Subject: Handler for glass panels, 24 a year

We build lines for display glass and need a hanging three-axis handler. It takes a panel by suction from above, lifts it, carries it along the line, turns it flat and sets it down. Today two people do this, and corners get broken.

Panels measure up to 1,150 x 2,000 x 1.4 mm and weigh up to 10 kg. We need 3,000 mm of travel at 900 mm/s, 400 mm of lift at 500 mm/s, and 90 degrees of turn each way at 90 degrees/s. A full cycle, out and back, may take 15 s. Panel layouts change, so the grip points must move with hand tools. We must know whether either end or the middle has lost grip. If power or vacuum fails, the panel stays up and held for five minutes. Stops follow IEC 60204-1, category 1.

The hall is dry. Beam A has a top flange 200 wide, drilled for M10 from below: five groups, 780 apart, each 152 across by 160 along. The panel's centre runs 629 in front of beam A's centreline. Raised, its top lies 682 below the flange's top. Beam B has a vertical face 139 in front of that centreline, usable around 430 below the flange's top, and may be drilled. Raised panels turn under beam B, with 200 mm free above the glass. Our shock absorbers sit 216 in front of the centreline and 41 below the flange's top.

Nothing may stand more than 1,000 above the raised panel or, above beam A, 300 behind its centreline. Keep the fixed part within 4,000 along the line, and the whole within 250 kg with a panel.

Our cabinet holds the amplifiers and gives 200 V three-phase, 24 V, vacuum at -60 kPa and air at 0.2 MPa. We aim at 15,000 euros a machine, without cabinet.

# The design

**What 15 seconds ask of three axes**

1. *Ramps of 0.25 s.* Four lift strokes take 4 x (400/500 + 0.25) = 4.2 s, and two runs 2 x (3,000/900 + 0.25) = 7.2 s. A half turn takes 2.25 s and happens during a run. That is 11.4 s; the longer ramps with a panel on (17) make it 11.7 s, which leaves 3.3 s for gripping and releasing.

2. *Masses to move.* I estimate 39 kg for the carrier with its lift module, 31 kg for the bracket with its turning drive and 24 kg for the gripper. With 10 kg of glass, the traverse moves 104 kg and the lift 65 kg.

**Getting round beam A**

3. *An inverted L.* The track sits on beam A, so a lift directly below it would meet the beam. The carrier reaches over the front and hangs down. The turning axis is then 565 mm from the track's centre.

4. *A steady rail on beam B.* The hanging 65 kg tilt the carrier with 65 x 9.81 x 0.565 = 360 N m. The track's two rails are 100 apart, and the lowered panel hangs 1,130 below them, so 0.01 mm of give becomes 0.11 mm at the glass. A supported 30 mm round rail on beam B, 478 below the track rails, takes the tilt with 360/0.478 = 750 N on two open bushings. Wider track rails would need a wider track and slide. The price is a third rail to set parallel on site.

**Three metres of travel**

5. *Belt, not screw.* Even a 50 mm screw would whirl at about 650 rpm over this length, while 900 mm/s on a 40 mm lead needs 1,350 rpm. An AT10 belt, 50 wide, on 18 teeth moves 180 mm a turn: 300 rpm at the pulley and 3,000 at the motor through 10:1.

6. *Force.* Even with a panel on, a ramp of 0.25 s would need only 104 x 0.9/0.25 = 374 N. The motor's 2.4 N m give 2.4 x 10/0.0286 = 840 N, or 790 N after losses.

7. *Motor across the end.* Housing, adapter, reducer and motor reach 303 behind the track's centre, which is 239 behind beam A's centreline. To keep this short, the driven jaws of the coupling are cut into the pulley shaft's large end.

8. *Track.* The extruded channel is 202 wide, with milled rail seats and shoulders. It comes in two halves, so a 2.5 m mill table is enough. Dowels place them 1 mm apart, and the 3,320 mm rails run across the gap. Four buffers at each end meet the slide 15 past its travel.

**A lift that stays up**

9. *Ball screw 25 x 10.* A belt on the traverse's pulley would need a reducer for 638 N x 0.0286 m = 18 N m; a screw's lead does that by itself. At this length whirling is no problem: it turns at 3,000 rpm and whirls at about 8,000.

10. *Motor beside the screw.* On top, the motor would end at 854 + 152 = 1,006 mm before any coupling, over the limit. It hangs beside the module and drives through a toothed belt, 28 to 36 teeth. At full speed it turns at 3,860 rpm, where 750 W still give 1,350 N. For the load the ramp needs 65 x (9.81 + 2) = 770 N; the rest is there to spin up rotor and screw.

11. *Brake.* The load at the motor is 638 N x 10 mm/2π x 28/36 = 0.79 N m. The brake's 2.4 N m hold three times that.

12. *Guides.* With all 65 kg taken at the turning axis, 0.36 m from the blocks, the moment is 230 N m. Over blocks 78 apart, two abreast, that is 1.5 kN each at rest, against a rating of 17.8 kN.

**Turning a wide, light frame**

13. *Flange reducer, 100:1.* Frame and glass have about 12 kg m² (both taken as flat plates). Even with a panel on, a ramp of 0.25 s would need only 12 x 1.57/0.25 = 75 N m; the reducer is limited to 110 rated. Its own output bearings carry the frame. The motor stands upright between two 15 mm cheeks.

14. *A loop instead of rotary joints.* Half a turn in all needs no slip ring or vacuum swivel. Vacuum, air and one signal cable cross in a free loop 560 long, which costs far less.

15. *Stops.* A steel dog meets a pin at 94 degrees. The pin slides against a polyurethane pad, which takes 0.5 x 12 x 1.57² = 15 J. The rotor, geared 100:1, and any torque the motor still gives come on top; the pad must be checked for them before release.

**Holding glass whose layout changes**

16. *Slotted profile.* A welded frame would fix the pads. On 30 mm profile with 8 mm slots, each pad holder slides along its cross member after one screw is loosened. On these it can only change members or sides lengthwise; for places between, it is screwed to the top slot of a side profile or long tie, with a longer tube where needed. The beams end 135 above the glass, so the frame turns under beam B.

17. *Eighteen cups in three zones.* They are rated 18 x 24 = 432 N; the non-return valve costs 5 of the 60 kPa, which leaves about 396 N against 98 N of weight. With friction taken as 0.5, they resist 0.5 x (396 - 98) = 149 N sideways. A traverse limited to 1,500 N would put 10 x 1,500/104 = 144 N on the glass, hardly a reserve even before the turn adds its share. With a panel on, the amplifiers must therefore limit the traverse to 350 N and the turn to 70 N m; the model's notes still give 1,500 N and 200 N m. That puts 10 x 350/104 = 34 N and 70 x 4.4/12/0.65 = 39 N on the glass (it has 4.4 of the 12 kg m², and the cups sit 0.65 m out on average); the cups resist twice the sum of 73 N. Ramps of 0.25 s would put up to 10 x 3.6 + 28/0.65 = 79 N on it, so with a panel on both take 0.4 s. They then need 104 x 0.9/0.4 = 234 N and 12 x 1.57/0.4 = 47 N m, and add 2 x 0.15 = 0.3 s to the cycle. Each zone has a pressure switch.

18. *Failure.* Double-coil zone valves keep their state. A non-return valve and a 0.25 l reservoir keep the cups evacuated.

**What the price decides**

19. One 750 W motor type serves all axes, with a brake only on the lift. It is more than the turn needs, but means one type of amplifier. At 24 machines a year, plate, sheet and profile need no casting patterns. Extrusion dies are worth having for track, lift body and their covers, which would otherwise be long sections milled from solid.

**Making**

- Plates and blocks: 6061, mostly milled; simple ones are sawn or laser-cut. The large ribs, cheeks and hub plate start as laser blanks.
- Track, covers and lift body: 6063 extrusions. Only the seats, shoulders and joining faces that need accuracy are milled.
- Brackets, tray, shelf and flags: 5052 sheet, laser-cut and folded where needed.
- Shafts, stop dog and pins: C45, blackened or painted, enough for a dry hall. Belt clamp and stop covers: stainless 304. Cover glides: acetal.
- Frame: 6063 profile, sawn and drilled for bolt connectors.
- Bought: motors, reducers, rails, screw, bearings, belts, chains, valves, sensors and cups.

Cables run in a 95 mm chain beside the track and a 66 mm chain beside the lift. All lines from the cabinet end at one connector on the track.

**Assembly and service**

1. Join the track halves on their plates, push the rails against the shoulders and screw them down, then tighten the halves.
2. Fit idler, saddle and drive head. Thread and clamp the belt, tension it with two screws from the end, then fit cover, table, reducer and motor.
3. Build carrier and lift module, and bolt them to the table. Slide in the steady rail.
4. Hang the bracket with its turning drive.
5. Fit both chains.
6. Build the suction frame flat and screw it to the flange from below. Lay cables and tubes; test brake and vacuum.

The track's guide blocks are greased from above through holes in carrier and table. The ball nut is greased at the top of the stroke.

**Check against the brief**

The model below still lacks the ball screw's own brake; no machine may be released without it.

- Panel size and 10 kg: grip met by calculation, 396 N against 10 x (9.81 + 2) = 118 N on the lift's ramp. Slip at the amplifiers' limits, and droop of the glass beyond the pads, to be tested.
- Travels and speeds: met, 3,000, 400 and 90 degrees each way at the speeds asked, with the motors at 3,000, 3,860 and 1,500 rpm of 6,000 at most.
- Cycle of 15 s: 11.7 s of motion; gripping time to be tested.
- Movable grip points: met across the panel; along it only from member to member, or steplessly on side profiles and long ties, clear of the corner plates. Grip known for ends and middle: met.
- Five minutes without power or vacuum: the brake holds the lift; the cups' leakage is to be tested, and so is slip while traverse and turn brake through their shorted motors, which the amplifiers' limits do not govern.
- Category 1 stop: to be tested with your cabinet.
- Beam B, panel position and absorbers: met, 139, 629 and 216 in front of beam A's centreline and 430, 682 and 41 below its flange's top. Beam A: holes met, flange width missed. The ribs that straddle beam A stand exactly 200 apart. Their screw holes allow 0.5 mm each, but a rolled 200 flange may be 4 mm wider (EN 10034), so the ribs must be set at least 204 apart and shimmed.
- Height: met, 909 of 1,000, as yet without the ball screw's brake. Behind beam A: met, 239 of 300. Length: met, 3,635 of 4,000, or 3,655 with the track's chain at its near end. Under beam B: met, 135 of 200.
- Mass: about 213 kg with a panel, estimated; to be weighed.
- Price: not costed; bought parts, machining and dies have yet to be priced against the 15,000 euros. One motor type, profile, sheet and the cable loop serve it.

Weak spots: the lift's brake acts through its toothed belt, so the lift must be run down or propped before anyone works under it. Holding the load if that belt breaks is missed: it takes a second spring brake, on the ball screw itself, against 638 N x 10 mm/2π = 1.0 N m. Still to be worked out are a longer screw end through the belt case, a seat for the brake that clears the belt, its lead and release, and whether all this fits into the 99 mm between the belt case, at 901, and the 1,000 mm limit. The raised frame turns only 6 mm below the bend of the lift's cable chain, which sag or overtravel can use up. This stays open: the chain should lose a link, which lifts the bend by 47/2 = 23.5 mm, and its horn be redrawn to suit. The glass is safe from slipping only while the amplifiers' limits of 350 N and 70 N m are set.

design.py (build123d, millimetres) builds the pieces and their assembly, and ends with product, the parts list, where each made piece names the folder of its shop programs. Its other words: bodies: what moves as one, the first standing still; joins: how the copies of a body hold; joints: a tree, each at 0 in the pose drawn; couples: gears, screws, belts and cables; cables: drawn only; order: each copy with the way it comes from, and how far; show: about six seconds of the product at work; stands: false if it is held, hung or bolted down; mounted: what a wall, door or bench holds; slings: cloth or cord fast to two bodies; carries: the load of its use; yearly: how many are made in a year; spec: the ratings, loads, sizes and flows of such a product; turn: leaves its place by turning; drives: what moves each axis; tools: tool points with their payload; unit: two parts of one bought reducer or screw; tolerances: datums, sizes and fits that matter, by piece. Part 1 of 6:

FILE: design.py
"""Panel rotating transfer handler: belt traverse, ball screw lift and a turning suction frame."""
import math
from functools import cache

from build123d import *


RIGHT, LEFT, FAR, NEAR, UP, DOWN = (1, 0, 0), (-1, 0, 0), (0, 1, 0), (0, -1, 0), (0, 0, 1), (0, 0, -1)
SIDES = (-1, 1)
CUT = Mode.SUBTRACT


def both(half, middle=0):
    return (middle - half, middle + half)


def grid(us, vs):
    return [(u, v) for u in us for v in vs]


def polar(radius, angles, u=0, v=0):
    return [(u + radius * math.cos(math.radians(a)), v + radius * math.sin(math.radians(a))) for a in angles]


# ---- Threads, by nominal size
PITCH = {3: 0.5, 4: 0.7, 5: 0.8, 6: 1, 8: 1.25, 10: 1.5}
TAP_DRILL = {3: 2.5, 4: 3.3, 5: 4.2, 6: 5, 8: 6.8, 10: 8.5}
THREAD_DEPTH = {3: 8, 4: 10, 5: 12, 6: 14, 8: 18}
CLEAR = {3: 3.4, 4: 4.5, 5: 5.5, 6: 6.6, 8: 9}
COUNTERBORE = {4: 8.2, 5: 9.5, 6: 11, 8: 14.5}
SINK = {4: 4.5, 5: 8, 6: 7, 8: 9}
THIN_SINK = 6.5  # M6 heads in 10 and 12 mm plate
CAP_HEAD = {3: (5.5, 2.5), 4: (7, 3), 5: (8.5, 4), 6: (10, 5), 8: (13, 6)}  # ISO 4762: head, key
BUTTON_HEAD = {3: (5.7, 1.65, 2), 4: (7.6, 2.2, 2.5), 5: (9.5, 2.75, 3), 6: (10.5, 3.3, 4)}  # ISO 7380: head, height, key
FLAT_HEAD = {4: (8.96, 2.5), 5: (11.2, 3)}  # ISO 10642: head, key
DOWEL, DOWEL_L, DOWEL_DEPTH, DOWEL_SLOT = 6, 16, 9, 8
SHORT_DOWEL_L, SHORT_DOWEL_DEPTHS = 12, (5, 7.2)  # in the thinner piece, and in the other
WASHER, CONTACT_WASHER = (6.4, 12, 1.6), (5.3, 10, 1)  # bore, outside, thickness
LEAD_IN, SHOULDER = 0.5, 6  # the bore behind a bearing is narrower by SHOULDER
# DIN 471 by shaft: groove, thickness, lug, back, hole, lug width, gap
CIRCLIP = {17: (16.2, 1, 3.8, 2.3, 1.7, 3.4, 3.4), 20: (19, 1.2, 4, 2.6, 2, 4, 3.6), 25: (23.9, 1.2, 4.4, 3, 2, 4, 4.2)}

# ---- Stock
PLATE, THIN_PLATE, HEAVY_SHEET, THICK_SHEET, SHEET, THIN_SHEET = 15, 10, 4, 3, 2, 1.5
SEAT_STOCK = 0.5  # extruded on the rails' seats and shoulders and under the track, and milled off

# ---- Axes. x counts from the turning axis, heights from the panel's top
TRAVERSE_STROKE, LIFT_STROKE, TURN_RANGE = 3000, 400, 90
PANEL = (1150, 2000, 1.4)
PANEL_Z = PANEL[2]
TRACK_X, TRACK_Z = -565, 697
LIFT_X, LIFT_Z = -390, 169

# ---- Servo motors, 80 mm flange
MOTOR_SQ, MOTOR_FLANGE, MOTOR_PILOT, MOTOR_SHAFT, MOTOR_SHAFT_L = 80, 10, 70, 19, 40
MOTOR_L, BRAKE_MOTOR_L, PLUG_TOP = 112, 152, 49
DIAGONALS = (45, 135, 225, 315)
MOTOR_BOLTS = polar(45, DIAGONALS)
MOTOR_PLUGS = [(11, -70, 0), (-11, -100, 0)]  # power, encoder: across, along, tilt
BRAKE_MOTOR_PLUGS = [(11, -70, 0), (-6, -91, -12), (-11, -141, -10)]  # power, brake, encoder

# ---- Size 20 profile rails
RAIL_W, RAIL_H, RAIL_WAIST, RAIL_PITCH, RAIL_SEAT = 20, 17.5, 14.6, 60, 9
GUIDE_H, GUIDE_W, GUIDE_L, GUIDE_STEEL, GUIDE_GAP = 30, 44, 77.5, 50.5, 4.6
GUIDE_BOLTS = grid(both(16), both(18))
RAIL_SHOULDER, GUIDE_SHOULDER = 3.5, 3  # heights of the datum edges that rails and blocks are pushed against
GREASE_PORT, GREASE_PAD, GREASE_BORE = 33, 11, 3.5  # top ports, on pads of the end caps
GREASE_RING, GREASE_RING_ROOM = (4, 2), (8.6, 1.6)  # the O-ring is squeezed 20%
GREASE_ACCESS = 18  # for a grease coupler 15 across

# ---- Track: x from its middle, z from its underside
TRACK_W, TRACK_WALL_H, TRACK_WALL, TRACK_FLOOR = 202, 103, 6, 8
TRACK_L = 3500
TRACK_SIDE, TRACK_END = TRACK_W / 2, TRACK_L / 2
TRACK_SEAT, TRACK_SEAT_Z, TRACK_BOSS = (35, 66), 18, 14
TRACK_RAIL_X, TRACK_RAIL_L, TRACK_GUIDE_Y = 50, 3320, 90
TRACK_RIB = [(6, TRACK_FLOOR), (1.5, 12), (1.5, 16)]
SPLICE_DOWELS = grid(both(TRACK_RAIL_X), both(60))  # a hole and a slot in the middle plate for each half
SPLICE_GAP = 1  # between the halves, so that the dowels alone place them
END_BOLTS = [*grid(both(94), (20, 60)), *grid(both(60), (11,))]
MOUNT_X, MOUNT_L, MOUNT_YS = (-219, 131), 200, range(-1560, 1561, 780)
MOUNT_RIB_XS, MOUNT_RIB_H, MOUNT_RIB_BOLT = (-171.5, 43.5), 30, 70
MOUNT_BOLTS = grid(both(77), both(50))
ANCHOR_HOLES = grid((-140, 12), both(80))  # M10, bolted from below through the top flange of the line's 200 beam
COVER_Z, COVER_W, COVER_T, COVER_LAP = 105, 140, 2.5, 11.5
COVER_RIB_X, COVER_RIB_Z, COVER_RIB_T = 52, 80, 3
COVER_BOLT_X, COVER_BOLT_IN = 64, 6
COVER_END_BREAK = 0.3  # filed on the sawn ends, as no table takes this length
DRIVE_PLATE_H, VENT, VENT_Z = 117, (9, 35), 11.5
RIB_POCKET = (8, 2 * (COVER_Z - COVER_RIB_Z + 4), COVER_LAP + 1)  # width, length about the cover, depth
POST_L, POST_THREAD, POST_STUD, POSTS = 61, 11, 16, grid(both(76), (57, 82))  # four buffers an end, 15 past the stroke: 100 J in 13 mm

# ---- Traverse drive: AT10 belt on 18 teeth, 180 mm a turn
BELT_Z, DRIVE_Y, IDLER_Y = 67, 1815, -1705
AT_PITCH, AT_TEETH, AT_W, AT_LAND, AT_BACK, AT_TOOTH = 10, 18, 50, 27.75, 29.75, 2.5
PULLEY_W, PULLEY_FLANGE, PULLEY_BORE = 56, 64, 25
HOUSING_X, HOUSING_SQ, HOUSING_CHAMFER, HOUSING_BORE, HOUSING_ROOM = (-44, 59), 100, 10, 68, 33
BELT_WINDOW = (58, 66, 7.5)
HOUSING_BOLTS = grid(both(37), both(30))
ADAPTER_T, ADAPTER_BOLTS = 30, grid(both(20), both(42))
ADAPTER_BORE, ADAPTER_SPIGOT = 66, 5
SPIGOT_PLAY, CAP_PLAY = 0.08, 0.1
ADAPTER_X = HOUSING_X[0] - ADAPTER_T
CAP_D, CAP_T, CAP_SPIGOT, CAP_SINK, CAP_BOLTS = 76, 4, 5, 2.3, polar(31, DIAGONALS)
LID_X, LID_SIZE, SIGHT_X = -9, (70, 40), 24
LID_BOLTS = grid(both(30, LID_X), both(15))
REDUCER_SQ, REDUCER_L, REDUCER_PILOT, REDUCER_SHAFT, REDUCER_FLANGE = 90, 117, 80, 20, 10
REDUCER_BOLTS = polar(50, DIAGONALS)
B3203, B6004, B6204, B61812 = (17, 40, 17.5), (20, 42, 12), (20, 47, 14), (60, 78, 10)  # bore, outside, width
OUTER_BEARING_X = HOUSING_X[1] - CAP_SPIGOT - B6204[2]
SOCKET_BEARING_X = -PULLEY_W / 2 - B61812[2]
COUPLING_D, COUPLING_HUB_L, COUPLING_GAP, COUPLING_SLIT = 55, 18, 2, 1.5  # backlash-free jaw coupling, size 24
COUPLING_SCREW = (-18.5, 6, COUPLING_HUB_L / 2)
SPIDER_T, SPIDER_BORE, SPIDER_LOBE, SPIDER_PRELOAD, SPIDER_TIP, JAWS, JAW_R = 14, 27, 8, 0.2, 3.5, 4, 17
SHAFT_X, SHAFT_SOCKET = (-48, 57.5), SPIDER_T + COUPLING_GAP
SHAFT_SEATS = (B61812[0] + 0.01, PULLEY_BORE - 0.02, B6204[0] + 0.01)  # k6, g6 and k6
PULLEY_KEY, PULLEY_KEY_DEPTH = (8, 7, 40), 4  # DIN 6885
FORK_W, FORK_L, FORK_BASE, FORK_H, FORK_CHEEK = 136, 70, 12, 62, (32, 44)
FORK_BOLTS, FORK_SLOT, FORK_ACCESS = grid(both(60), both(20)), 20, 9  # a key reaches them through the cover
FORK_CHANNEL = (2 * TRACK_RAIL_X - RAIL_W + 1, RAIL_SHOULDER + 0.5)  # over the rails' shoulders
AXLE_D, AXLE_L, AXLE_GROOVE, AXLE_HEAD = B3203[0] - 0.02, 2 * FORK_CHEEK[1] + 4, 2 * FORK_CHEEK[1] + 0.1, (22, 3)
SPACER_D, SPACER_BORE, SPACER_L = 22, 17.25, FORK_CHEEK[0] - PULLEY_W / 2 - 0.15
DRAW_BOLTS, DRAW_THREAD = grid(both(sum(FORK_CHEEK) / 2), (BELT_Z,)), 20  # they track the belt and draw it to 1500 N a strand
IDLER_PLATE_H, END_CAP_RELIEF = COVER_Z - THIN_SHEET, 2  # a rebate under the bend of the sheet that covers their heads

# ---- Traverse slide
SADDLE_Z = TRACK_SEAT_Z + GUIDE_H
SADDLE_W, SADDLE_L, SADDLE_H, SADDLE_WING = 170, 260, 64, 13
TABLE_W, TABLE_Z, TABLE_CHAMFER = 190, SADDLE_Z + SADDLE_H, 2
SADDLE_BOLTS = [(x + u, y + v) for x, y in grid(both(TRACK_RAIL_X), both(TRACK_GUIDE_Y)) for u, v in GUIDE_BOLTS]
SADDLE_DATUM, WING_X = TRACK_RAIL_X + GUIDE_W / 2, (SADDLE_W - SADDLE_WING) / 2
SADDLE_CHANNEL = (-SADDLE_DATUM - 1, SADDLE_DATUM)  # its front side is the datum edge for the front rail's blocks
TABLE_BOLTS = grid(both(WING_X), (-115, -35, 35, 115))
SADDLE_PORTS, SADDLE_NIPPLES = (grid(both(x), both(TRACK_GUIDE_Y - GREASE_PORT)) for x in (TRACK_RAIL_X, WING_X))
SADDLE_PLUGS = grid(both(TRACK_GUIDE_Y - GREASE_PORT), (9,))
ANCHOR_W, ANCHOR_L, ANCHOR_BED_W = 84, SADDLE_L, 60
ANCHOR_GROOVE, ANCHOR_FLANK, BELT_SQUEEZE = (5, 55), 30, 0.2  # the grooves at their floor
ANCHOR_BED, ANCHOR_H = (BELT_Z + r - SADDLE_Z - PLATE for r in (AT_LAND, AT_BACK - BELT_SQUEEZE))
ANCHOR_BOLTS, CLAMP_BOLTS, CLAMP_T = grid(both(36), (-54, 0, 54)), grid(both(35.5), (-81, -27, 27, 81)), 4
CLAMP_ACCESS = 11  # at mid-stroke the driver reaches the belt clamp through carrier, table and cover
GLIDE_SIZE, GLIDE_BOLT_Y = (14, 60, 16.5), 20
CARRIER_BOLTS, CARRIER_DOWELS = grid(both(58), (-90, 0, 90)), [(0, -90), (0, 70)]
FLAG_W, FLAG_BOLT_Y, FLAG_OUT, FLAG_TIP = 30, 9, 119.25, 110.5

# ---- Optical slot sensors, 5 mm gap
SENSOR_W, SENSOR_H, SENSOR_GAP, SENSOR_EAR, SENSOR_BOLT, SENSOR_TAIL = 13.6, 16, 5, 3, 9.5, 18
TRACK_SENSOR_Z, TRACK_SENSORS = 20.5, [(-1522, -1), (-1500, 1), (1522, -1)]  # place, way of the lead
LIFT_SENSOR_X, LIFT_SENSORS = 19, [(498, 1), (487, -1), (66, 1)]
TURN_SENSOR_R, TURN_SENSORS = 97, [(-99, -1), (0, 1), (99, 1)]
TURN_SENSOR_BOLTS = grid(both(3.5), (11,))

# ---- Junction boxes with M8 sockets, IEC 61076-2-104
BOX_SIZE, BOX_BOLTS, BOX_PITCH = (30, 76, 14), grid((0,), both(33)), 14
SOCKET_YS = [(k - 1.5) * BOX_PITCH for k in range(4)]
M8_SOCKET, M8_PLUG_D, M8_PLUG_L = (8, 7), 10, 28  # the socket's thread and depth

# ---- Cable chains, tray and shelf
CHAIN_T, CHAIN_WALL, CHAIN_PITCH, LINK_L, LINK_PIN, LINK_BOLT, LINK_FLOOR = 38, 1.5, 47, 34, 8, 14, 6.5
WIDE_CHAIN, WIDE_R, WIDE_LINKS, WIDE_X, WIDE_Z, WIDE_MOUTH = 95, 50, 37, -157.5, 56, -135
SLIM_CHAIN, SLIM_R, SLIM_LINKS, SLIM_X, SLIM_Y, SLIM_MOUTHS = 66, 49, 16, -345, -231, (742, 358)
WIDE_RUN = round((WIDE_LINKS * CHAIN_PITCH - math.pi * WIDE_R) / 2) + LINK_PIN
SLIM_BEND_Z = round((sum(SLIM_MOUTHS) + math.pi * SLIM_R - SLIM_LINKS * CHAIN_PITCH) / 2) - LINK_L - LINK_PIN
TRAY_X, TRAY_Z, TRAY_LIP, TRAY_Y = -216, 5, 14, (-20, 1740)
TRAY_BOLTS = grid(range(20, 1740, 420), (20,))
TRAY_HOLE, TRAY_GROMMET = (-140, 300), (12, 8, 16)  # hole, bore, flange
SHELF_Y, SHELF_BOLTS = (-1750, 140), grid((*range(-1720, 0, 335), 128), (46,))
CHAIN_ARM_Y, CHAIN_ARM_BOLTS = (-185, -50), (-100, -70)
PLUG_SIZE, PLUG_Y, PLUG_BOLTS = (90, 110, 45), 45, grid(both(35), both(62))
PLUG_MODULES = range(-40, 41, 16)  # two for motors and brake, two for the encoders, one for signals, one for air
GUIDE_SHEET_Z, GUIDE_SHEET_BOLTS, GUIDE_SHEET_NOTCH = (242, 742), (270, 490, 690), (36, 200)
DRIVER_Z, DRIVER_BOLTS = (628, 700), (640, 688)
HORN_W, HORN_SPACER, HORN_TOPS, HORN_BOLTS, HORN_STRAPS = 30, (20, 57, 45), (229, 328), (194, 218), (230, 265)
FOOT_BOLTS = (295, 318)
HORN_BOTTOM, HORN_RISE = 160, 8  # 25 above the frame; its inner edge and its cables are raised to suit

# ---- Cable ways and holders
THICK_BUNDLE, THIN_BUNDLE, BUNDLE_BEND, ARCH_R, LOOP_BEND = 22, 15, 30, 32, 65
NEAR_WAY_Y, FAR_WAY_Y, DROP_X, DUCT_X, CHEEK_WAY_Y = -107.5, 117, -415, -378, -104
CARRIER_WAY, CARRIER_WAY_Z, BRACKET_WAY, BRACKET_WAY_Z = (24, 70), 610, (24, 34), 664
P_CLIP = {22: (16, 22, 8.41, 301), 15: (14.5, 20.5, 6.74, 293)}  # by bundle: screw, end of the legs, straight and arc of the liner
P_CLIP_W, P_CLIP_T, P_CLIP_LINER = 12, 0.8, 1.5
TOP_CLIP_XS, BRACKET_CLIP_ZS = (-580, -465), (400, 540)
FLOOR_CLIP, HUB_CLIP, HUB_CLIP_SPACER = (-95, 127), (-80, 150), (5.3, 10, 20)  # the spacer's bore, outside and height
LOOP_YS, LOOP_BOTTOM = (180, 275, 385), 160  # neck, belly and tip: the free loop is 560 long, and bends on 60 or more through the whole turn
LEAD_CLIP_BORE, LEAD_CLIP_H, TRACK_LEAD_Z, TRACK_CLIP_YS, LIFT_CLIP_ZS = 6.5, 4.3, 9, (*range(-1400, 201, 320), *range(400, 1361, 320)), (330, 470)
TUBE_LANE, TUBE_RISE, TUBE_CLIP_IN, TUBE_STRAP_Y, TUBE_PITCH = 24, 5, 50, 470, 6.5
TRACK_EARTH, CARRIER_EARTH, BRACKET_EARTH = (180, 60), (-620, 35), (-140, CHEEK_WAY_Y)

# ---- Carrier
CARRIER_W = 270  # between the ribs
CARRIER_FOOT, CARRIER_TOP, CARRIER_NOSE, CARRIER_LEG = 164, 909, -655, 30
CARRIER_Z = TRACK_Z + TABLE_Z + PLATE
RIB_FLAT, RIB_NOSE, RIB_FILLET = 95, 25, 25
RIB_TOP_BOLTS, RIB_LEG_BOLTS = (-595, -530, -465), range(289, 786, 124)
STEADY_X, STEADY_Z, STEADY_D, STEADY_BASE, STEADY_FACE, STEADY_Y = -453, 252, 30, 37, 33, 80  # SBR30 rail and blocks
STEADY_BLOCK_BOLTS = grid(both(25), both(25))
STEADY_BOLTS = [(y + u, STEADY_Z + v) for y in both(STEADY_Y) for u, v in STEADY_BLOCK_BOLTS]
STEADY_PAD_Z, STEADY_PAD_BOLTS = (197, 290), grid(both(100), (208,))
STRIKER_SIZE, STRIKER_AT, STRIKER_BOLTS = (40, 20, 80), (-413, 641), grid((0,), both(33))
STRIKER_HOLES = grid((0,), both(20))
EDGE_DOWELS = grid(both(85), (PLATE / 2,))  # where carrier top and bracket floor butt on their backs
CARRIER_BOX, LEAD_HOLE, LEAD_HOLE_D = (94, 492), (104, 560), 16

# ---- Lift module: x from its back, z from the body's lower end
LIFT_W, LIFT_D, LIFT_L, LIFT_WALL, LIFT_FLOOR = 178, 60, 673, 10, 7
LIFT_SIDE = LIFT_W / 2
LIFT_GROOVES = (5, 14.5, 23.5, 34, 55)
LIFT_SEAT, LIFT_SEAT_X, LIFT_RAIL_Y, LIFT_RAIL_L, LIFT_RAIL_Z = (39, 68), 12, 55, 640, 330
LIFT_END_BOLTS, LIFT_END_THREAD = [*grid((45,), both(83.5)), *grid((8,), both(82))], 12
LIFT_BOLTS, LIFT_DOWELS = grid(both(71), (150, 300, 450, 570)), grid((-71,), (600, 120))
SCREW_X, SCREW_D, SCREW_LEAD, SCREW_THREAD, SCREW_END_D = 34, 25, 10, (20, 649), 17
NUT_D, NUT_L, NUT_FLANGE, NUT_FLANGE_T, NUT_FLATS, NUT_Z = 40, 85, 62, 12, 48, 502
NUT_BOLTS = polar(25.5, (45, 90, 135, 225, 270, 315))
NUT_PORT = 40  # above the flange; at the top of the stroke its nipple is reached through bracket and cover
NUT_ROOM, NUT_HOUSING_W, NUT_HOUSING_L, NUT_HOUSING_BOLTS = 66, 64, 60, grid(both(26), (30, 50))
BEARING_BLOCK_W, HEAD_BLOCK_T, FOOT_BLOCK_T, BLOCK_BOLTS = 74, 30, 22, grid(both(17), both(28))
FOOT_BLOCK_HOLE, FOOT_BLOCK_RECESS, FOOT_BLOCK_SINK = 6.2, 11, 3  # wide, so that the floating block can follow the screw into line
THRUST_NIP = 0.5  # the thrust pair stands out of its block, so that the screws clamp its outer rings
SLIDE_Z, SLIDE_L, SLIDE_W, SLIDE_FACE, SLIDE_DECK, SLIDE_STEP, SLIDE_WING, LIFT_GUIDE_Z = 537, 156, 190, 95, 75, 62, 18, 39
SLIDE_BOLTS = [(y + u, z + v) for y, z in grid(both(LIFT_RAIL_Y), both(LIFT_GUIDE_Z)) for u, v in GUIDE_BOLTS]
BRACKET_BOLTS, BRACKET_DOWELS = grid(both(86), (-54, -18, 18, 54)), [(-86, 36), (86, 0)]
NIPPLES, GREASE_WAY = grid((67.5,), (-4, 72)), 43
LIFT_FLAG_X, LIFT_FLAG_Z, LIFT_FLAG_BOLT, FLAG_SPACER = 67.5, -56, 12.5, (10, 12, 36)
LIFT_BLADE = (-6, 15)  # trips the upper limit 2 past the stroke
LIFT_COVER_X, LIFT_COVER_W, LIFT_COVER_BOLTS = (78, 90), 150, grid((84,), both(45))
FOOT_T, HEAD_T, HEAD_X, HEAD_FAR = 6, 12, (2.5, 91.5), 198
BUFFER_D, BUFFER_L, BUFFERS = 20, 44, grid((50,), both(LIFT_RAIL_Y))
UPPER_BUFFER_L = 55  # met 3 past the stroke, before the frame reaches the chain
HTD_PITCH, HTD_W, HTD_CENTRES, HTD_BACK = 5, 20, 149.9, 1.7
SCREW_PULLEY, MOTOR_PULLEY = (36, 28.08), (28, 21.71)
HTD_Z, HTD_L, HTD_HUB, HTD_HUB_D, HTD_FLANGE = 687, 33, 8, 38, 2
LIFT_MOTOR_X, TAKE_UP = 47, 6
LIFT_MOTOR_Y = math.sqrt(HTD_CENTRES**2 - (LIFT_MOTOR_X - SCREW_X) ** 2)
CASE_H, CASE_NOTCH, CASE_END_BOLT, CASE_FRONT_BOLTS = 59, (40, 18), 31, (-20, 100)

# ---- Bracket and turning drive
BRACKET_X, BRACKET_NOSE, BRACKET_Z, BRACKET_TOP = LIFT_X + SLIDE_FACE, 105, 269, 784
BRACKET_W = 270
CHEEK_X, CHEEK_Z, CHEEK_Y = BRACKET_X + PLATE, BRACKET_Z + PLATE, (BRACKET_W - PLATE) / 2
CHEEK_FLAT, CHEEK_NOSE, CHEEK_HOLE, CHEEK_HOLES = 180, 90, 150, [(130, 120), (130, 350)]
CHEEK_BACK_BOLTS, CHEEK_FLOOR_BOLTS, FLOOR_BACK_BOLTS = (40, 140, 240, 335, 470), (40, 140, 230, 350), (-70, 0, 70)
TIE_NOTCHES, TIE_NOTCH = (737, 772), (6.5, 30, 7.5)
TURN_FLANGE, TURN_FLANGE_T, TURN_PILOT, TURN_NOSE, TURN_L, TURN_OUTPUT = 145, 8, 110, 29, 134, 80
TURN_BOLTS = polar(67.5, range(0, 360, 45))
OUTPUT_BOLTS, OUTPUT_PIN, OUTPUT_RECESS = polar(31.5, range(45, 360, 45)), (31.5, 0), 40  # ISO 9409-1, 63 circle
RING_D, RING_BORE = OUTPUT_RECESS - 0.03, 20
# The dog meets a stop pin at 94 degrees. The pin slides in a pocket against a polyurethane pad, which takes 15 J in 12 mm at 2.5 kN
TURN_STOPS, STOP_PIN_D, STOP_PIN_OUT, STOP_TRAVEL = grid((-27,), both(63)), 13, 10, 15
STOP_SHOE, STOP_PLAY = (-32, 8), 0.2  # the shoe's ends, from its pin
STOP_PAD, STOP_PRELOAD = (55, 16, 11), 0.5
STOP_POCKET_W, STOP_POCKET_DEPTH, STOP_POCKET_R = 20, 11.5, 5.5
STOP_POCKET = (STOP_SHOE[0] - STOP_PAD[0] + STOP_PRELOAD, STOP_SHOE[1])
STOP_PIN_L = PLATE - STOP_POCKET_DEPTH + STOP_PIN_OUT
STOP_SLOT = (STOP_PIN_D + 0.6, STOP_PIN_D + 0.6 + STOP_TRAVEL)
STOP_COVER, STOP_COVER_W, STOP_COVER_T, STOP_COVER_BOLTS = (-92, -20), 44, 5, grid((-44, -80), both(16))
LOOP_WAY, LOOP_WAY_Y, BRACKET_BOX = (24, 70), 5, (-232, -20)
TURN_LEAD_HOLES, TURN_LEAD_HOLE_D = [(-62, -100), (90, 50), (-62, 100)], 12  # an M8 plug passes

# ---- Pedestal and hub
HUB_Z, HUB_W, HUB_L, HUB_HOLE = 135, 300, 320, 80
DECK_Z = HUB_Z + THIN_PLATE
HUB_BOX = (48, 6)
PEDESTAL_W, PEDESTAL_H, WINDOW = 126, 100, (66, 70, 10)
PEDESTAL_Y = (PEDESTAL_W - PLATE) / 2
GUSSET_L, GUSSET_H, GUSSET_NOSE, GUSSET_BOLT_Z, GUSSET_FOOT_BOLT = 50, 70, 20, 38, 30
PEDESTAL_BOLT_X, PEDESTAL_DOWEL_X = 44, 56
DOG_SIZE, DOG_FLAG_Y, DOG_STEP = (11, 32, 20), 3.5, 20
DOG_WING, DOG_BOLTS, DOG_DOWELS = (6, 86), grid(both(27), (THIN_PLATE / 2,)), grid(both(36), (THIN_PLATE / 2,))

# ---- Suction frame of 30 mm profile with 8 mm slots
CELL, SLOT, SLOT_LIP, SLOT_ROOM, SLOT_SHOULDER, SLOT_DEPTH, CORE_BORE, END_CAP_T = 30, 8, 2.1, 16.5, 5.3, 9, 6.8, 5
PEG_D, PEG_L, PEG_DIAMOND = CORE_BORE + 0.04, 8, (4.5, 2.5)  # a cap's second peg is a diamond, which bears only across the pitch
FRAME_Z = 60
FRAME_TOP, BEAM_Z = FRAME_Z + CELL / 2, FRAME_Z + 1.5 * CELL
SIDE_RAIL_L, MEMBER_L, LONG_TIE_L, SHORT_TIE_L, BEAM_L, HUB_BEAM_L = 1700, 900, 600, 300, 625, 290
SIDE_RAIL_X, BEAM_X, HUB_BEAM_Y, LONG_TIE_X = (MEMBER_L + CELL) / 2, 105, 85, 300
MIDDLE_Y, END_Y = (LONG_TIE_L + CELL) / 2, (SIDE_RAIL_L - CELL) / 2
INNER_Y = MIDDLE_Y + CELL + SHORT_TIE_L
BARREL_D, BARREL_L, BARREL_IN = 15, 20, 15
ANGLE_LEG, ANGLE_W, ANGLE_T, ANGLE_BOLT = 30, 28, 4, 15
HUB_BEAM_BOLTS, BEAM_BOLTS = grid(both(80), both(HUB_BEAM_Y)), grid(both(BEAM_X), (-145, -115, 115, 145))
CORNER_L, CORNER_T, CORNER_MEMBER_BOLTS, CORNER_RAIL_BOLTS = 175, 3, [(-50, 0), (-90, 0)], [(0, -45), (0, 45)]
PADS = [(-415, END_Y, 1), (415, END_Y, 1), (0, END_Y, -1), (-265, INNER_Y, -1), (265, INNER_Y, -1),
        (-375, MIDDLE_Y, -1), (375, MIDDLE_Y, -1), (-225, MIDDLE_Y, 1), (225, MIDDLE_Y, 1)]  # far half: x, member, side
HOLDER_W, HOLDER_T, HOLDER_REACH = 30, 6, 40
PAD_BUSH, PAD_BUSH_Z, PAD_STEM, PAD_TRAVEL, PAD_TOP, PAD_NUT = 14, (59, 94), 10, 14, 101, (21, 4)
CUP_D, CUP_H = 30, 17

# ---- Pneumatics: M5 ports, 6 mm tube
TUBE, PORT_DEPTH, FITTING_L, ELBOW_H, ELBOW_REACH = 6, 6, 9, 10.5, 17
VACUUM_TUBE, G_EIGHTH, G_PITCH = 8, 9.73, 0.907  # the vacuum inlet is G1/8
ZONE_X, ZONE_Y, ZONE_SIZE, ZONE_GALLERY, ZONE_PORT_Z = -115, 202, (30, 78, 25), -3, 8
ZONE_PORTS, ZONE_TOP_PORTS, ZONE_BOLT_Y = (-21, -7, 7, 21), grid((ZONE_GALLERY,), both(14)), 33  # on top: from the valve, to the switch
CENTRE_SIZE, CENTRE_PORT_Z, CENTRE_OUTLET_Y, CENTRE_INLET_X, CENTRE_BOLT_X = (44, 30, 15), 7, 8, 6.5, 14.5
MANIFOLD_AT, MANIFOLD_SIZE, STATIONS, MANIFOLD_BOLTS, VALVE_TOP = (101, -126), (56, 64, 32), (-16, 0, 16), [(-10, -27.5), (10, 27.5)], 69
MANIFOLD_INLETS, MANIFOLD_VENTS = [(0, 19), (20, 26)], [(-15, 12), (15, 14)]  # inlets: supply and pilot air
CHANGEOVER_AT, CHANGEOVER_SIZE, CHANGEOVER_BOLT_Y = (-99, -60), (22, 36, 65), 24
CHANGEOVER_INLETS, CHANGEOVER_OUTLET = [(4, 28), (-3, 14)], (0, 22)
TEE_SQ, TEE_L, TEE_PORT, CHECK_VALVE_L = 14, 18, 5.5, 22  # in line before the vacuum inlet
TANK_X, TANK_D, TANK_L, TANK_BOLTS = -108, 54, 130, grid(both(34), (0,))  # under the hub, between its beams
TANK_PORT = (TANK_D / 2 + 2, 0, -TANK_D / 2 - 1)
SWITCH_X, SWITCH_YS, SWITCH_Z = 149, (-28, 30, 88), 180  # one for each zone
SWITCH_SQ, SWITCH_BOLT_Y, SWITCH_FOOT = 30, 21, -12
EYE_X, EYE_T, EYE_BOLTS, EYE_SLOT_XS = 150, 3, grid((-29,), (21, 32)), (168, 182)


# ================================================================ Features
def on_x(x, points):
    return [(x, u, v) for u, v in points]


def on_y(y, points):
    return [(u, y, v) for u, v in points]


def on_z(z, points):
    return [(u, v, z) for u, v in points]


def shifted(points, du=0, dv=0):
    return [(u + du, v + dv) for u, v in points]


def facing(at, way, across=None):
    """A place whose z axis points along way."""
    return Plane(origin=at, x_dir=across or (FAR if way[0] else RIGHT), z_dir=way).location


def block(xs, ys, zs, mode=Mode.ADD):
    with Locations(tuple(sum(span) / 2 for span in (xs, ys, zs))):
        Box(*(abs(b - a) for a, b in (xs, ys, zs)), mode=mode)


def rounds(points, way, d, length, mode=Mode.ADD):
    with Locations(*(facing(p, way) for p in points)):
        Cylinder(d / 2, length, align=(Align.CENTER, Align.CENTER, Align.MIN), mode=mode)


def disc(d, z0, z1, mode=Mode.ADD):
    rounds([(0, 0, z0)], UP, d, z1 - z0, mode)


def hexagon(flats, z0, z1, mode=Mode.ADD):
    with BuildSketch(Plane.XY.offset(z0)) as outline:
        RegularPolygon(flats / 2, 6, major_radius=False)
    extrude(outline.sketch, amount=z1 - z0, mode=mode)


def coned(points, way, d, angle=90):
    with Locations(*(facing(p, way) for p in points)):
        Cone(d / 2, 0, d / 2 / math.tan(math.radians(angle / 2)), align=(Align.CENTER, Align.CENTER, Align.MIN), mode=CUT)


def drilled(points, way, d, depth, blind=False):
    rounds(points, way, d, depth, CUT)
    if blind:
        coned([Vector(p) + Vector(way) * depth for p in points], way, d, 118)


def tapped(points, way, m, through=None, depth=None):
    """Threads at the major diameter; a blind one has its tap drill three pitches deeper."""
    depth = through or depth or THREAD_DEPTH[m]
    drilled(points, way, m, depth)
    if not through:
        drilled(points, way, TAP_DRILL[m], depth + 3 * PITCH[m], blind=True)


def counterbored(points, way, m, through, sink=None):
    drilled(points, way, CLEAR[m], through)
    drilled(points, way, COUNTERBORE[m], sink or SINK[m])


def countersunk(points, way, m, through):
    drilled(points, way, CLEAR[m], through)
    coned(points, way, FLAT_HEAD[m][0])


def seat(points, way, d, depth):
    """An H7 bore with its lead-in."""
    drilled(points, way, d, depth)
    with Locations(*(facing(p, way) for p in points)):
        Cone(d / 2 + LEAD_IN, d / 2, LEAD_IN, align=(Align.CENTER, Align.CENTER, Align.MIN), mode=CUT)


def dowel_holes(points, way, depth=DOWEL_DEPTH, spare=2):
    """Blind and reamed: the pin is shut in between its two plates. spare: drilled past the reamer."""
    seat(points, way, DOWEL, depth)
    drilled(points, way, DOWEL - 0.2, depth + spare, blind=True)


def key_shape(width, length, at, way, along, height, mode=Mode.ADD, taper=0):
    """A round-ended key, keyway or slot."""
    with BuildSketch(Plane(origin=at, x_dir=along, z_dir=way)) as outline:
        SlotOverall(length, width)
    extrude(outline.sketch, amount=height, taper=taper, mode=mode)


def hole_and_slot(points, way, depth=DOWEL_DEPTH):
    """For a pair of dowels: the slot points at the hole."""
    hole, slot = points
    dowel_holes([hole], way, depth)
    key_shape(DOWEL, DOWEL_SLOT, slot, way, Vector(slot) - Vector(hole), depth, CUT)


def folded(plane, line, t, span):
    """Sheet folded at right angles along a middle line, inside radius t, over span along the plane's normal."""
    with BuildSketch(plane.offset(min(span))) as section:
        with BuildLine():
            FilletPolyline(*line, radius=1.5 * t)
        trace(line_width=t)
    extrude(section.sketch, amount=max(span) - min(span), dir=plane.z_dir)


def folded_along_y(line, t, ys):
    folded(Plane.XZ, line, t, (-ys[0], -ys[1]))


def rail_holes(length):
    count = int((length - 14) // RAIL_PITCH) + 1
    return [(k - (count - 1) / 2) * RAIL_PITCH for k in range(count)]


def turn_sensor_place(angle, lead):
    return Rot(0, 0, angle) * facing((TURN_SENSOR_R, 0, 0), DOWN, (-lead, 0, 0))


# Hole patterns that two pieces share
TRACK_RAIL_BOLTS = grid(both(TRACK_RAIL_X), rail_holes(TRACK_RAIL_L))
LIFT_RAIL_BOLTS = shifted(grid(both(LIFT_RAIL_Y), rail_holes(LIFT_RAIL_L)), 0, LIFT_RAIL_Z)
TRACK_BOLTS = [p for y in MOUNT_YS for p in shifted(MOUNT_BOLTS, 0, y)]
COVER_BOLTS = grid(both(COVER_BOLT_X), both(TRACK_END + COVER_BOLT_IN))
TRACK_SENSOR_BOLTS = grid([y for y, _ in TRACK_SENSORS], both(SENSOR_BOLT, TRACK_SENSOR_Z))
LIFT_SENSOR_BOLTS = grid(both(SENSOR_BOLT, LIFT_SENSOR_X), [z for z, _ in LIFT_SENSORS])
FLOOR_SENSOR_BOLTS = [tuple((turn_sensor_place(*s) * Pos(*p)).position)[:2] for s in TURN_SENSORS for p in TURN_SENSOR_BOLTS]
RIB_BOLTS = [*grid(RIB_TOP_BOLTS, (CARRIER_Z + PLATE / 2,)), *grid((LIFT_X - PLATE / 2,), RIB_LEG_BOLTS)]
BACK_BOLTS = [*shifted(grid(both(CHEEK_Y), CHEEK_BACK_BOLTS), 0, PLATE), *grid(FLOOR_BACK_BOLTS, (PLATE / 2,))]
FLOOR_BOLTS = shifted(grid(CHEEK_FLOOR_BOLTS, both(CHEEK_Y)), CHEEK_X)
PEDESTAL_BOLTS = grid(both(PEDESTAL_BOLT_X), both(PEDESTAL_Y))
PEDESTAL_DOWELS = [(s * PEDESTAL_DOWEL_X, s * PEDESTAL_Y) for s in SIDES]
STOP_COVER_SCREWS = [p for stop in TURN_STOPS for p in shifted(STOP_COVER_BOLTS, *stop)]
STOP_SLOTS = on_z(0, shifted(TURN_STOPS, -STOP_TRAVEL / 2))
PEDESTAL_FOOT_BOLTS = [*PEDESTAL_BOLTS, *grid(both(PEDESTAL_Y), both(PEDESTAL_W / 2 + GUSSET_FOOT_BOLT))]
WIDE_LINK_BOLTS = grid(both(LINK_BOLT, WIDE_X), (WIDE_MOUTH - LINK_L / 2,))
CHANGEOVER_BOLTS = shifted(grid((0,), both(CHANGEOVER_BOLT_Y)), *CHANGEOVER_AT)
SWITCH_FOOT_BOLTS = [p for y in SWITCH_YS for p in grid((SWITCH_X + SWITCH_FOOT,), both(SWITCH_BOLT_Y, y))]
ANCHOR_GROOVES = on_z(ANCHOR_BED, grid((0,), range(-ANCHOR_L // 2, ANCHOR_L // 2 + 1, AT_PITCH)))
GUIDE_SHEET_X = LIFT_SENSOR_X - SENSOR_BOLT
SLIM_FOOT_X, SLIM_EDGE = SLIM_X + 2 * SLIM_R, SLIM_Y - SLIM_CHAIN / 2
HORN_Y, HORN_R, HORN_LANE = -LIFT_SIDE - HORN_SPACER[1] - THIN_PLATE / 2, SLIM_R + CHAIN_T / 2, SLIM_Y + 2 * ARCH_R
DRIVER_LINK_BOLTS, FOOT_LINK_BOLTS = (grid(both(LINK_BOLT, SLIM_Y), (z - LINK_L / 2,)) for z in SLIM_MOUTHS)
NEAR_CLIP_BOLTS = grid(TOP_CLIP_XS, (NEAR_WAY_Y + P_CLIP[THICK_BUNDLE][0],))
FAR_CLIP_BOLTS = grid(TOP_CLIP_XS, (FAR_WAY_Y - P_CLIP[THIN_BUNDLE][0],))
BRACKET_CLIP_BOLTS = grid((CHEEK_WAY_Y + P_CLIP[THICK_BUNDLE][0],), BRACKET_CLIP_ZS)
FLOOR_CLIP_BOLTS, HUB_CLIP_BOLTS = shifted([FLOOR_CLIP], -P_CLIP[THIN_BUNDLE][0]), shifted([HUB_CLIP], P_CLIP[THIN_BUNDLE][0])
FLOOR_WAY = (FLOOR_CLIP[0], LOOP_WAY_Y, PLATE)
CARRIER_WAYS = grid((NEAR_WAY_Y, FAR_WAY_Y), (CARRIER_WAY_Z,))
BACK_WAY, BACK_DOWELS = (PLATE, NEAR_WAY_Y, BRACKET_WAY_Z - BRACKET_Z), on_x(0, shifted(BRACKET_DOWELS, 0, LIFT_Z + SLIDE_Z - BRACKET_Z))
BACK_EDGE_DOWELS, CARRIER_EDGE_DOWELS = on_x(PLATE, EDGE_DOWELS), on_x(-PLATE, shifted(EDGE_DOWELS, 0, CARRIER_Z))
CARRIER_LIFT_DOWELS = on_x(0, shifted(LIFT_DOWELS, 0, LIFT_Z))
SIDE_SOCKETS = on_x(BOX_SIZE[0] / 2, grid(SOCKET_YS, (BOX_SIZE[2] / 2,)))
TOP_SOCKETS = on_z(BOX_SIZE[2], grid(both(BOX_PITCH / 2), SOCKET_YS))
GREASE_PORTS = grid(both(LIFT_RAIL_Y), both(LIFT_GUIDE_Z, GREASE_PORT))
SHELF_Z, CHAIN_ARM_Z = WIDE_Z - CHAIN_T / 2, WIDE_Z + 2 * WIDE_R - CHAIN_T / 2


# ================================================================ Track
def make_mounting_plate():
    with BuildPart() as plate:
        block(MOUNT_X, both(MOUNT_L / 2), (-PLATE, 0))
        chamfer(plate.edges().filter_by(Axis.Z), 10)
        tapped(on_z(0, MOUNT_BOLTS), DOWN, 8, PLATE)
        counterbored(on_z(0, grid(MOUNT_RIB_XS, both(MOUNT_RIB_BOLT))), DOWN, 8, PLATE)
        tapped(on_z(0, ANCHOR_HOLES), DOWN, 10, PLATE)
        for half in (0, 1):
            hole_and_slot(on_z(0, SPLICE_DOWELS[half::2]), DOWN)
    return plate.part


def make_mounting_rib():
    with BuildPart() as rib:
        block(both(PLATE / 2), both(MOUNT_L / 2), (-MOUNT_RIB_H, 0))
        tapped(on_z(0, grid((0,), both(MOUNT_RIB_BOLT))), DOWN, 8)
    return rib.part


def track_section(stock=0):
    wall, boss = TRACK_SIDE - TRACK_WALL, TRACK_SIDE - TRACK_BOSS
    datum, ridge = TRACK_RAIL_X - RAIL_W / 2 + stock, TRACK_SEAT_Z + RAIL_SHOULDER
    half = [(TRACK_SIDE - 3 - stock, -stock), (TRACK_SIDE, 3), (TRACK_SIDE, TRACK_WALL_H), (boss, TRACK_WALL_H), (boss, TRACK_WALL_H - 4), (wall, TRACK_WALL_H - 4),
            (wall, 67), (boss, 67), (boss, 53), (wall, 53), (wall, 27), (boss, 27), (boss, TRACK_FLOOR),
            (TRACK_SEAT[1], TRACK_FLOOR), (TRACK_SEAT[1], TRACK_SEAT_Z + stock), (datum, TRACK_SEAT_Z + stock), (datum, ridge),
            (TRACK_SEAT[0], ridge), (TRACK_SEAT[0], TRACK_FLOOR), *TRACK_RIB]
    with BuildSketch() as section:
        Polygon(*half, *[(-x, z) for x, z in reversed(half)], align=None)
    return section.sketch


def track_half(side):  # two lengths that meet on the middle plate, so that their seats can be milled on a 2500 table
    with BuildPart() as body:
        extrude(Plane.XZ * track_section(), amount=TRACK_END, both=True)
        tapped(on_z(TRACK_SEAT_Z, TRACK_RAIL_BOLTS), DOWN, 5, TRACK_SEAT_Z)
        drilled(on_z(TRACK_FLOOR, TRACK_BOLTS), DOWN, CLEAR[8], TRACK_FLOOR)
        tapped(on_z(TRACK_SEAT_Z, shifted(FORK_BOLTS, 0, IDLER_Y)), DOWN, 6, TRACK_SEAT_Z)
        dowel_holes(on_z(0, SPLICE_DOWELS), UP, spare=0)
        tapped(on_x(-TRACK_SIDE, TRAY_BOLTS + SHELF_BOLTS), RIGHT, 4, TRACK_BOSS)
        tapped(on_x(-TRACK_SIDE, [TRACK_EARTH]), RIGHT, 5, TRACK_BOSS)
        tapped(on_x(TRACK_SIDE, TRACK_SENSOR_BOLTS), LEFT, 3, TRACK_BOSS)
        tapped(on_y(side * TRACK_END, END_BOLTS), (0, -side, 0), 5)
        block(both(TRACK_SIDE), (side * SPLICE_GAP / 2, -side * TRACK_END), (0, TRACK_WALL_H), CUT)
    return body.part


def make_track_idler_half():
    return track_half(-1)


def make_track_drive_half():
    return track_half(1)


def track_cover_section():
    with BuildSketch() as section:
        Rectangle(COVER_W, COVER_T, align=(Align.CENTER, Align.MIN))
        with Locations(*grid(both(COVER_RIB_X), (0,))):
            Rectangle(COVER_RIB_T, COVER_Z - COVER_RIB_Z, align=(Align.CENTER, Align.MAX))
    return section.sketch


def make_track_cover():
    with BuildPart() as cover:
        extrude(Plane.XZ * track_cover_section(), amount=TRACK_END + COVER_LAP, both=True)
        chamfer(cover.edges().filter_by(Axis.X).group_by(Axis.Z)[-1], COVER_END_BREAK)
        drilled(on_z(COVER_T, COVER_BOLTS), DOWN, CLEAR[5], COVER_T)
        drilled(on_z(COVER_T, CLAMP_BOLTS), DOWN, CLAMP_ACCESS, COVER_T)
        drilled(on_z(COVER_T, shifted(FORK_BOLTS, 0, IDLER_Y)), DOWN, FORK_ACCESS, COVER_T)
    return cover.part


def end_plate_features(top):
    """Both end plates: the inner face on y = 0, pockets for the cover's ribs, and their screws."""
    for x in both(COVER_RIB_X):
        key_shape(*RIB_POCKET[:2], (x, 0, COVER_Z), FAR, UP, RIB_POCKET[2], CUT)
    counterbored(on_y(PLATE, END_BOLTS), NEAR, 5, PLATE)
    tapped(on_y(0, POSTS), FAR, 6, depth=9)
    tapped(on_z(top, grid(both(COVER_BOLT_X), (COVER_BOLT_IN,))), DOWN, 4, depth=11)


def make_idler_end_plate():
    with BuildPart() as plate:
        block(both(TRACK_SIDE), (0, PLATE), (0, IDLER_PLATE_H))
        block(both(TRACK_SIDE), (PLATE - END_CAP_RELIEF, PLATE), (IDLER_PLATE_H - END_CAP_RELIEF, IDLER_PLATE_H), CUT)
        end_plate_features(IDLER_PLATE_H)
        counterbored(on_y(PLATE, DRAW_BOLTS), NEAR, 6, PLATE)
    return plate.part


def make_idler_end_cap():
    """Covers the draw screws; its lip is clamped under the track cover."""
    t = THIN_SHEET
    with BuildPart() as cap:
        folded(Plane.YZ, [(0, COVER_Z - t / 2), (PLATE + t / 2, COVER_Z - t / 2), (PLATE + t / 2, 0)], t, both(TRACK_SIDE))
        for x in both(COVER_RIB_X):
            block(both(RIB_POCKET[0] / 2, x), (0, COVER_LAP + 0.5), (COVER_Z - t, COVER_Z), CUT)
        drilled(on_y(PLATE, END_BOLTS), FAR, COUNTERBORE[5], t)
        drilled(on_z(COVER_Z, grid(both(COVER_BOLT_X), (COVER_BOLT_IN,))), DOWN, CLEAR[4], t)
    return cap.part


def make_drive_end_plate():
    half = [(TRACK_SIDE - 4, 0), (TRACK_SIDE, 4), (TRACK_SIDE, DRIVE_PLATE_H - 9), (TRACK_SIDE - 20, DRIVE_PLATE_H)]
    with BuildPart() as plate:
        with BuildSketch(Plane.XZ):
            Polygon(*half, *[(-x, z) for x, z in reversed(half)], align=None)
            with Locations((0, BELT_Z)):
                RectangleRounded(*BELT_WINDOW, mode=CUT)
            with Locations((0, VENT_Z)):
                SlotOverall(VENT[1], VENT[0], mode=CUT)
        extrude(amount=-PLATE)
        block(both(TRACK_SIDE), (0, RIB_POCKET[2]), (COVER_Z, DRIVE_PLATE_H), CUT)
        end_plate_features(COVER_Z)
        counterbored(on_y(0, shifted(HOUSING_BOLTS, 0, BELT_Z)), FAR, 6, PLATE)
    return plate.part


def housing_block(xs):
    """The drive head's square section about the pulley's axis, with its two outer edges bevelled."""
    with BuildSketch(Plane.YZ.offset(xs[0])) as section:
        Rectangle(HOUSING_SQ, HOUSING_SQ)
        chamfer(section.vertices().group_by(Axis.X)[-1], HOUSING_CHAMFER)
    extrude(section.sketch, amount=xs[1] - xs[0])


def make_pulley_housing():
    half = HOUSING_SQ / 2
    with BuildPart() as housing:
        housing_block(HOUSING_X)
        drilled([(HOUSING_X[0], 0, 0)], RIGHT, HOUSING_BORE, HOUSING_ROOM - HOUSING_X[0])
        seat([(HOUSING_X[0], 0, 0)], RIGHT, B61812[1], 0.5 - PULLEY_W / 2 - HOUSING_X[0])  # this bearing floats
        seat([(HOUSING_X[1], 0, 0)], LEFT, B6204[1], HOUSING_X[1] - OUTER_BEARING_X)
        drilled([(OUTER_BEARING_X, 0, 0)], LEFT, B6204[1] - SHOULDER, OUTER_BEARING_X - HOUSING_ROOM)
        with BuildSketch(Plane.XZ):
            RectangleRounded(*BELT_WINDOW)
        extrude(amount=half, mode=CUT)
        drilled([(SIGHT_X, half, 0)], NEAR, 16, half - 30)  # sight hole for the belt's tracking
        tapped(on_y(-half, HOUSING_BOLTS), FAR, 6)
        tapped(on_x(HOUSING_X[0], ADAPTER_BOLTS), RIGHT, 6)
        tapped(on_x(HOUSING_X[1], CAP_BOLTS), LEFT, 4)
        tapped(on_y(half, LID_BOLTS), NEAR, 3)
    return housing.part


def make_reducer_adapter():
    with BuildPart() as adapter:
        housing_block((0, ADAPTER_T))
        rounds([(ADAPTER_T, 0, 0)], RIGHT, B61812[1] - SPIGOT_PLAY, ADAPTER_SPIGOT)
        chamfer(adapter.faces().sort_by(Axis.X)[-1].edges(), LEAD_IN)
        drilled([(0, 0, 0)], RIGHT, ADAPTER_BORE, ADAPTER_T + ADAPTER_SPIGOT)
        seat([(0, 0, 0)], RIGHT, REDUCER_PILOT, 4)
        counterbored(on_x(0, ADAPTER_BOLTS), RIGHT, 6, ADAPTER_T)
        tapped(on_x(0, REDUCER_BOLTS), RIGHT, 6)
    return adapter.part


def make_bearing_cap():
    with BuildPart() as cap:
        disc(CAP_D, 0, CAP_T)
        disc(B6204[1] - CAP_PLAY, -CAP_SPIGOT, 0)
        chamfer(cap.faces().sort_by(Axis.Z)[0].edges(), LEAD_IN)
        disc(B6204[1] - SHOULDER, -CAP_SPIGOT, 0, CUT)
        counterbored(on_z(CAP_T, CAP_BOLTS), DOWN, 4, CAP_T, CAP_SINK)
    return cap.part


def make_inspection_lid():
    with BuildPart() as lid:
        with BuildSketch():
            RectangleRounded(*LID_SIZE, 3)
        extrude(amount=THIN_SHEET)
        drilled(on_z(0, shifted(LID_BOLTS, -LID_X)), UP, CLEAR[3], THIN_SHEET)
    return lid.part


def groove_width(shaft):
    return round(CIRCLIP[shaft][1] + 0.1, 2)


def circlip_groove(shaft, z):
    with BuildSketch(Plane.XY.offset(z)) as ring:
        Circle(shaft)
        Circle(CIRCLIP[shaft][0] / 2, mode=CUT)
    extrude(ring.sketch, amount=groove_width(shaft), mode=CUT)


def spider_lobes(width, mode=Mode.ADD):
    with PolarLocations(0, 2 * JAWS, 90 / JAWS):
        Rectangle(COUPLING_D, width, align=(Align.MIN, Align.CENTER), mode=mode)


def jaw_section(outside, turn):
    """One coupling half's jaws: every second gap between the spider's lobes."""
    with BuildSketch() as jaws:
        with PolarLocations(0, JAWS, turn):
            Polygon((1, 0), *polar(outside, both(90 / JAWS)), align=None)
        Circle(outside / 2, mode=Mode.INTERSECT)
        Circle(JAW_R, mode=CUT)
        spider_lobes(SPIDER_LOBE, CUT)
    return jaws.sketch

def socket_section():
    """The room for the spider and the hub's jaws, between the shaft's own."""
    jaws, radius = jaw_section(B61812[0], 0), COUPLING_D / 2 + 0.5
    with BuildSketch() as socket:
        Circle(radius)
        add(jaws, mode=CUT)
        fillet([v for v in socket.vertices() if math.hypot(v.X, v.Y) > JAW_R + 1], SPIDER_TIP)
    return socket.sketch


def make_pulley_shaft():  # its large end is the driven half of the jaw coupling
    steps, socket = (SHAFT_X[0], -PULLEY_W / 2, OUTER_BEARING_X, SHAFT_X[1]), socket_section()
    with BuildPart() as shaft:
        for d, z0, z1 in zip(SHAFT_SEATS, steps, steps[1:]):
            disc(d, z0, z1)
        chamfer([face.outer_wire().edge() for face in shaft.faces().filter_by(Axis.Z)], LEAD_IN)
        circlip_groove(PULLEY_BORE, PULLEY_W / 2)
        circlip_groove(B6204[0], OUTER_BEARING_X + B6204[2])
        extrude(Plane.XY.offset(SHAFT_X[0]) * socket, amount=SHAFT_SOCKET, dir=UP, mode=CUT)
        key_shape(PULLEY_KEY[0], PULLEY_KEY[2], (PULLEY_BORE / 2 - PULLEY_KEY_DEPTH, 0, 0), RIGHT, UP, 10, CUT)
    return shaft.part


def make_idler_fork():
    with BuildPart() as fork:
        block(both(FORK_W / 2), both(FORK_L / 2), (0, FORK_BASE))
        for s in SIDES:
            block([s * x for x in FORK_CHEEK], both(FORK_L / 2), (FORK_BASE, FORK_H))
        block(both(FORK_CHANNEL[0] / 2), both(FORK_L / 2), (0, FORK_CHANNEL[1]), CUT)
        seat([(-FORK_CHEEK[1], 0, BELT_Z - TRACK_SEAT_Z)], RIGHT, B3203[0], 2 * FORK_CHEEK[1])
        tapped(on_y(-FORK_L / 2, shifted(DRAW_BOLTS, 0, -TRACK_SEAT_Z)), FAR, 6, depth=DRAW_THREAD)
        for at in on_z(0, FORK_BOLTS):
            key_shape(CLEAR[6], FORK_SLOT, at, UP, FAR, FORK_BASE, CUT)
    return fork.part


def make_idler_axle():
    with BuildPart() as axle:
        disc(AXLE_HEAD[0], -AXLE_HEAD[1], 0)
        disc(AXLE_D, 0, AXLE_L)
        chamfer(axle.faces().sort_by(Axis.Z)[-1].edges(), LEAD_IN)
        circlip_groove(B3203[0], AXLE_GROOVE)
    return axle.part


def make_idler_spacer():
    with BuildPart() as spacer:
        disc(SPACER_D, 0, SPACER_L)
        disc(SPACER_BORE, 0, SPACER_L, CUT)
    return spacer.part


def sized(size):
    """A block that stands on the origin."""
    Box(*size, align=(Align.CENTER, Align.CENTER, Align.MIN))


def make_stop_post():
    with BuildPart() as post:
        disc(BUFFER_D, 0, POST_L)
        chamfer(post.edges().filter_by(GeomType.CIRCLE), LEAD_IN)
        tapped([(0, 0, 0)], UP, 6, depth=POST_THREAD)
        tapped([(0, 0, POST_L)], DOWN, 6, depth=POST_THREAD)
        drilled([(BUFFER_D / 2, 0, POST_L / 2)], LEFT, CLEAR[5], BUFFER_D)  # for a tommy bar
    return post.part
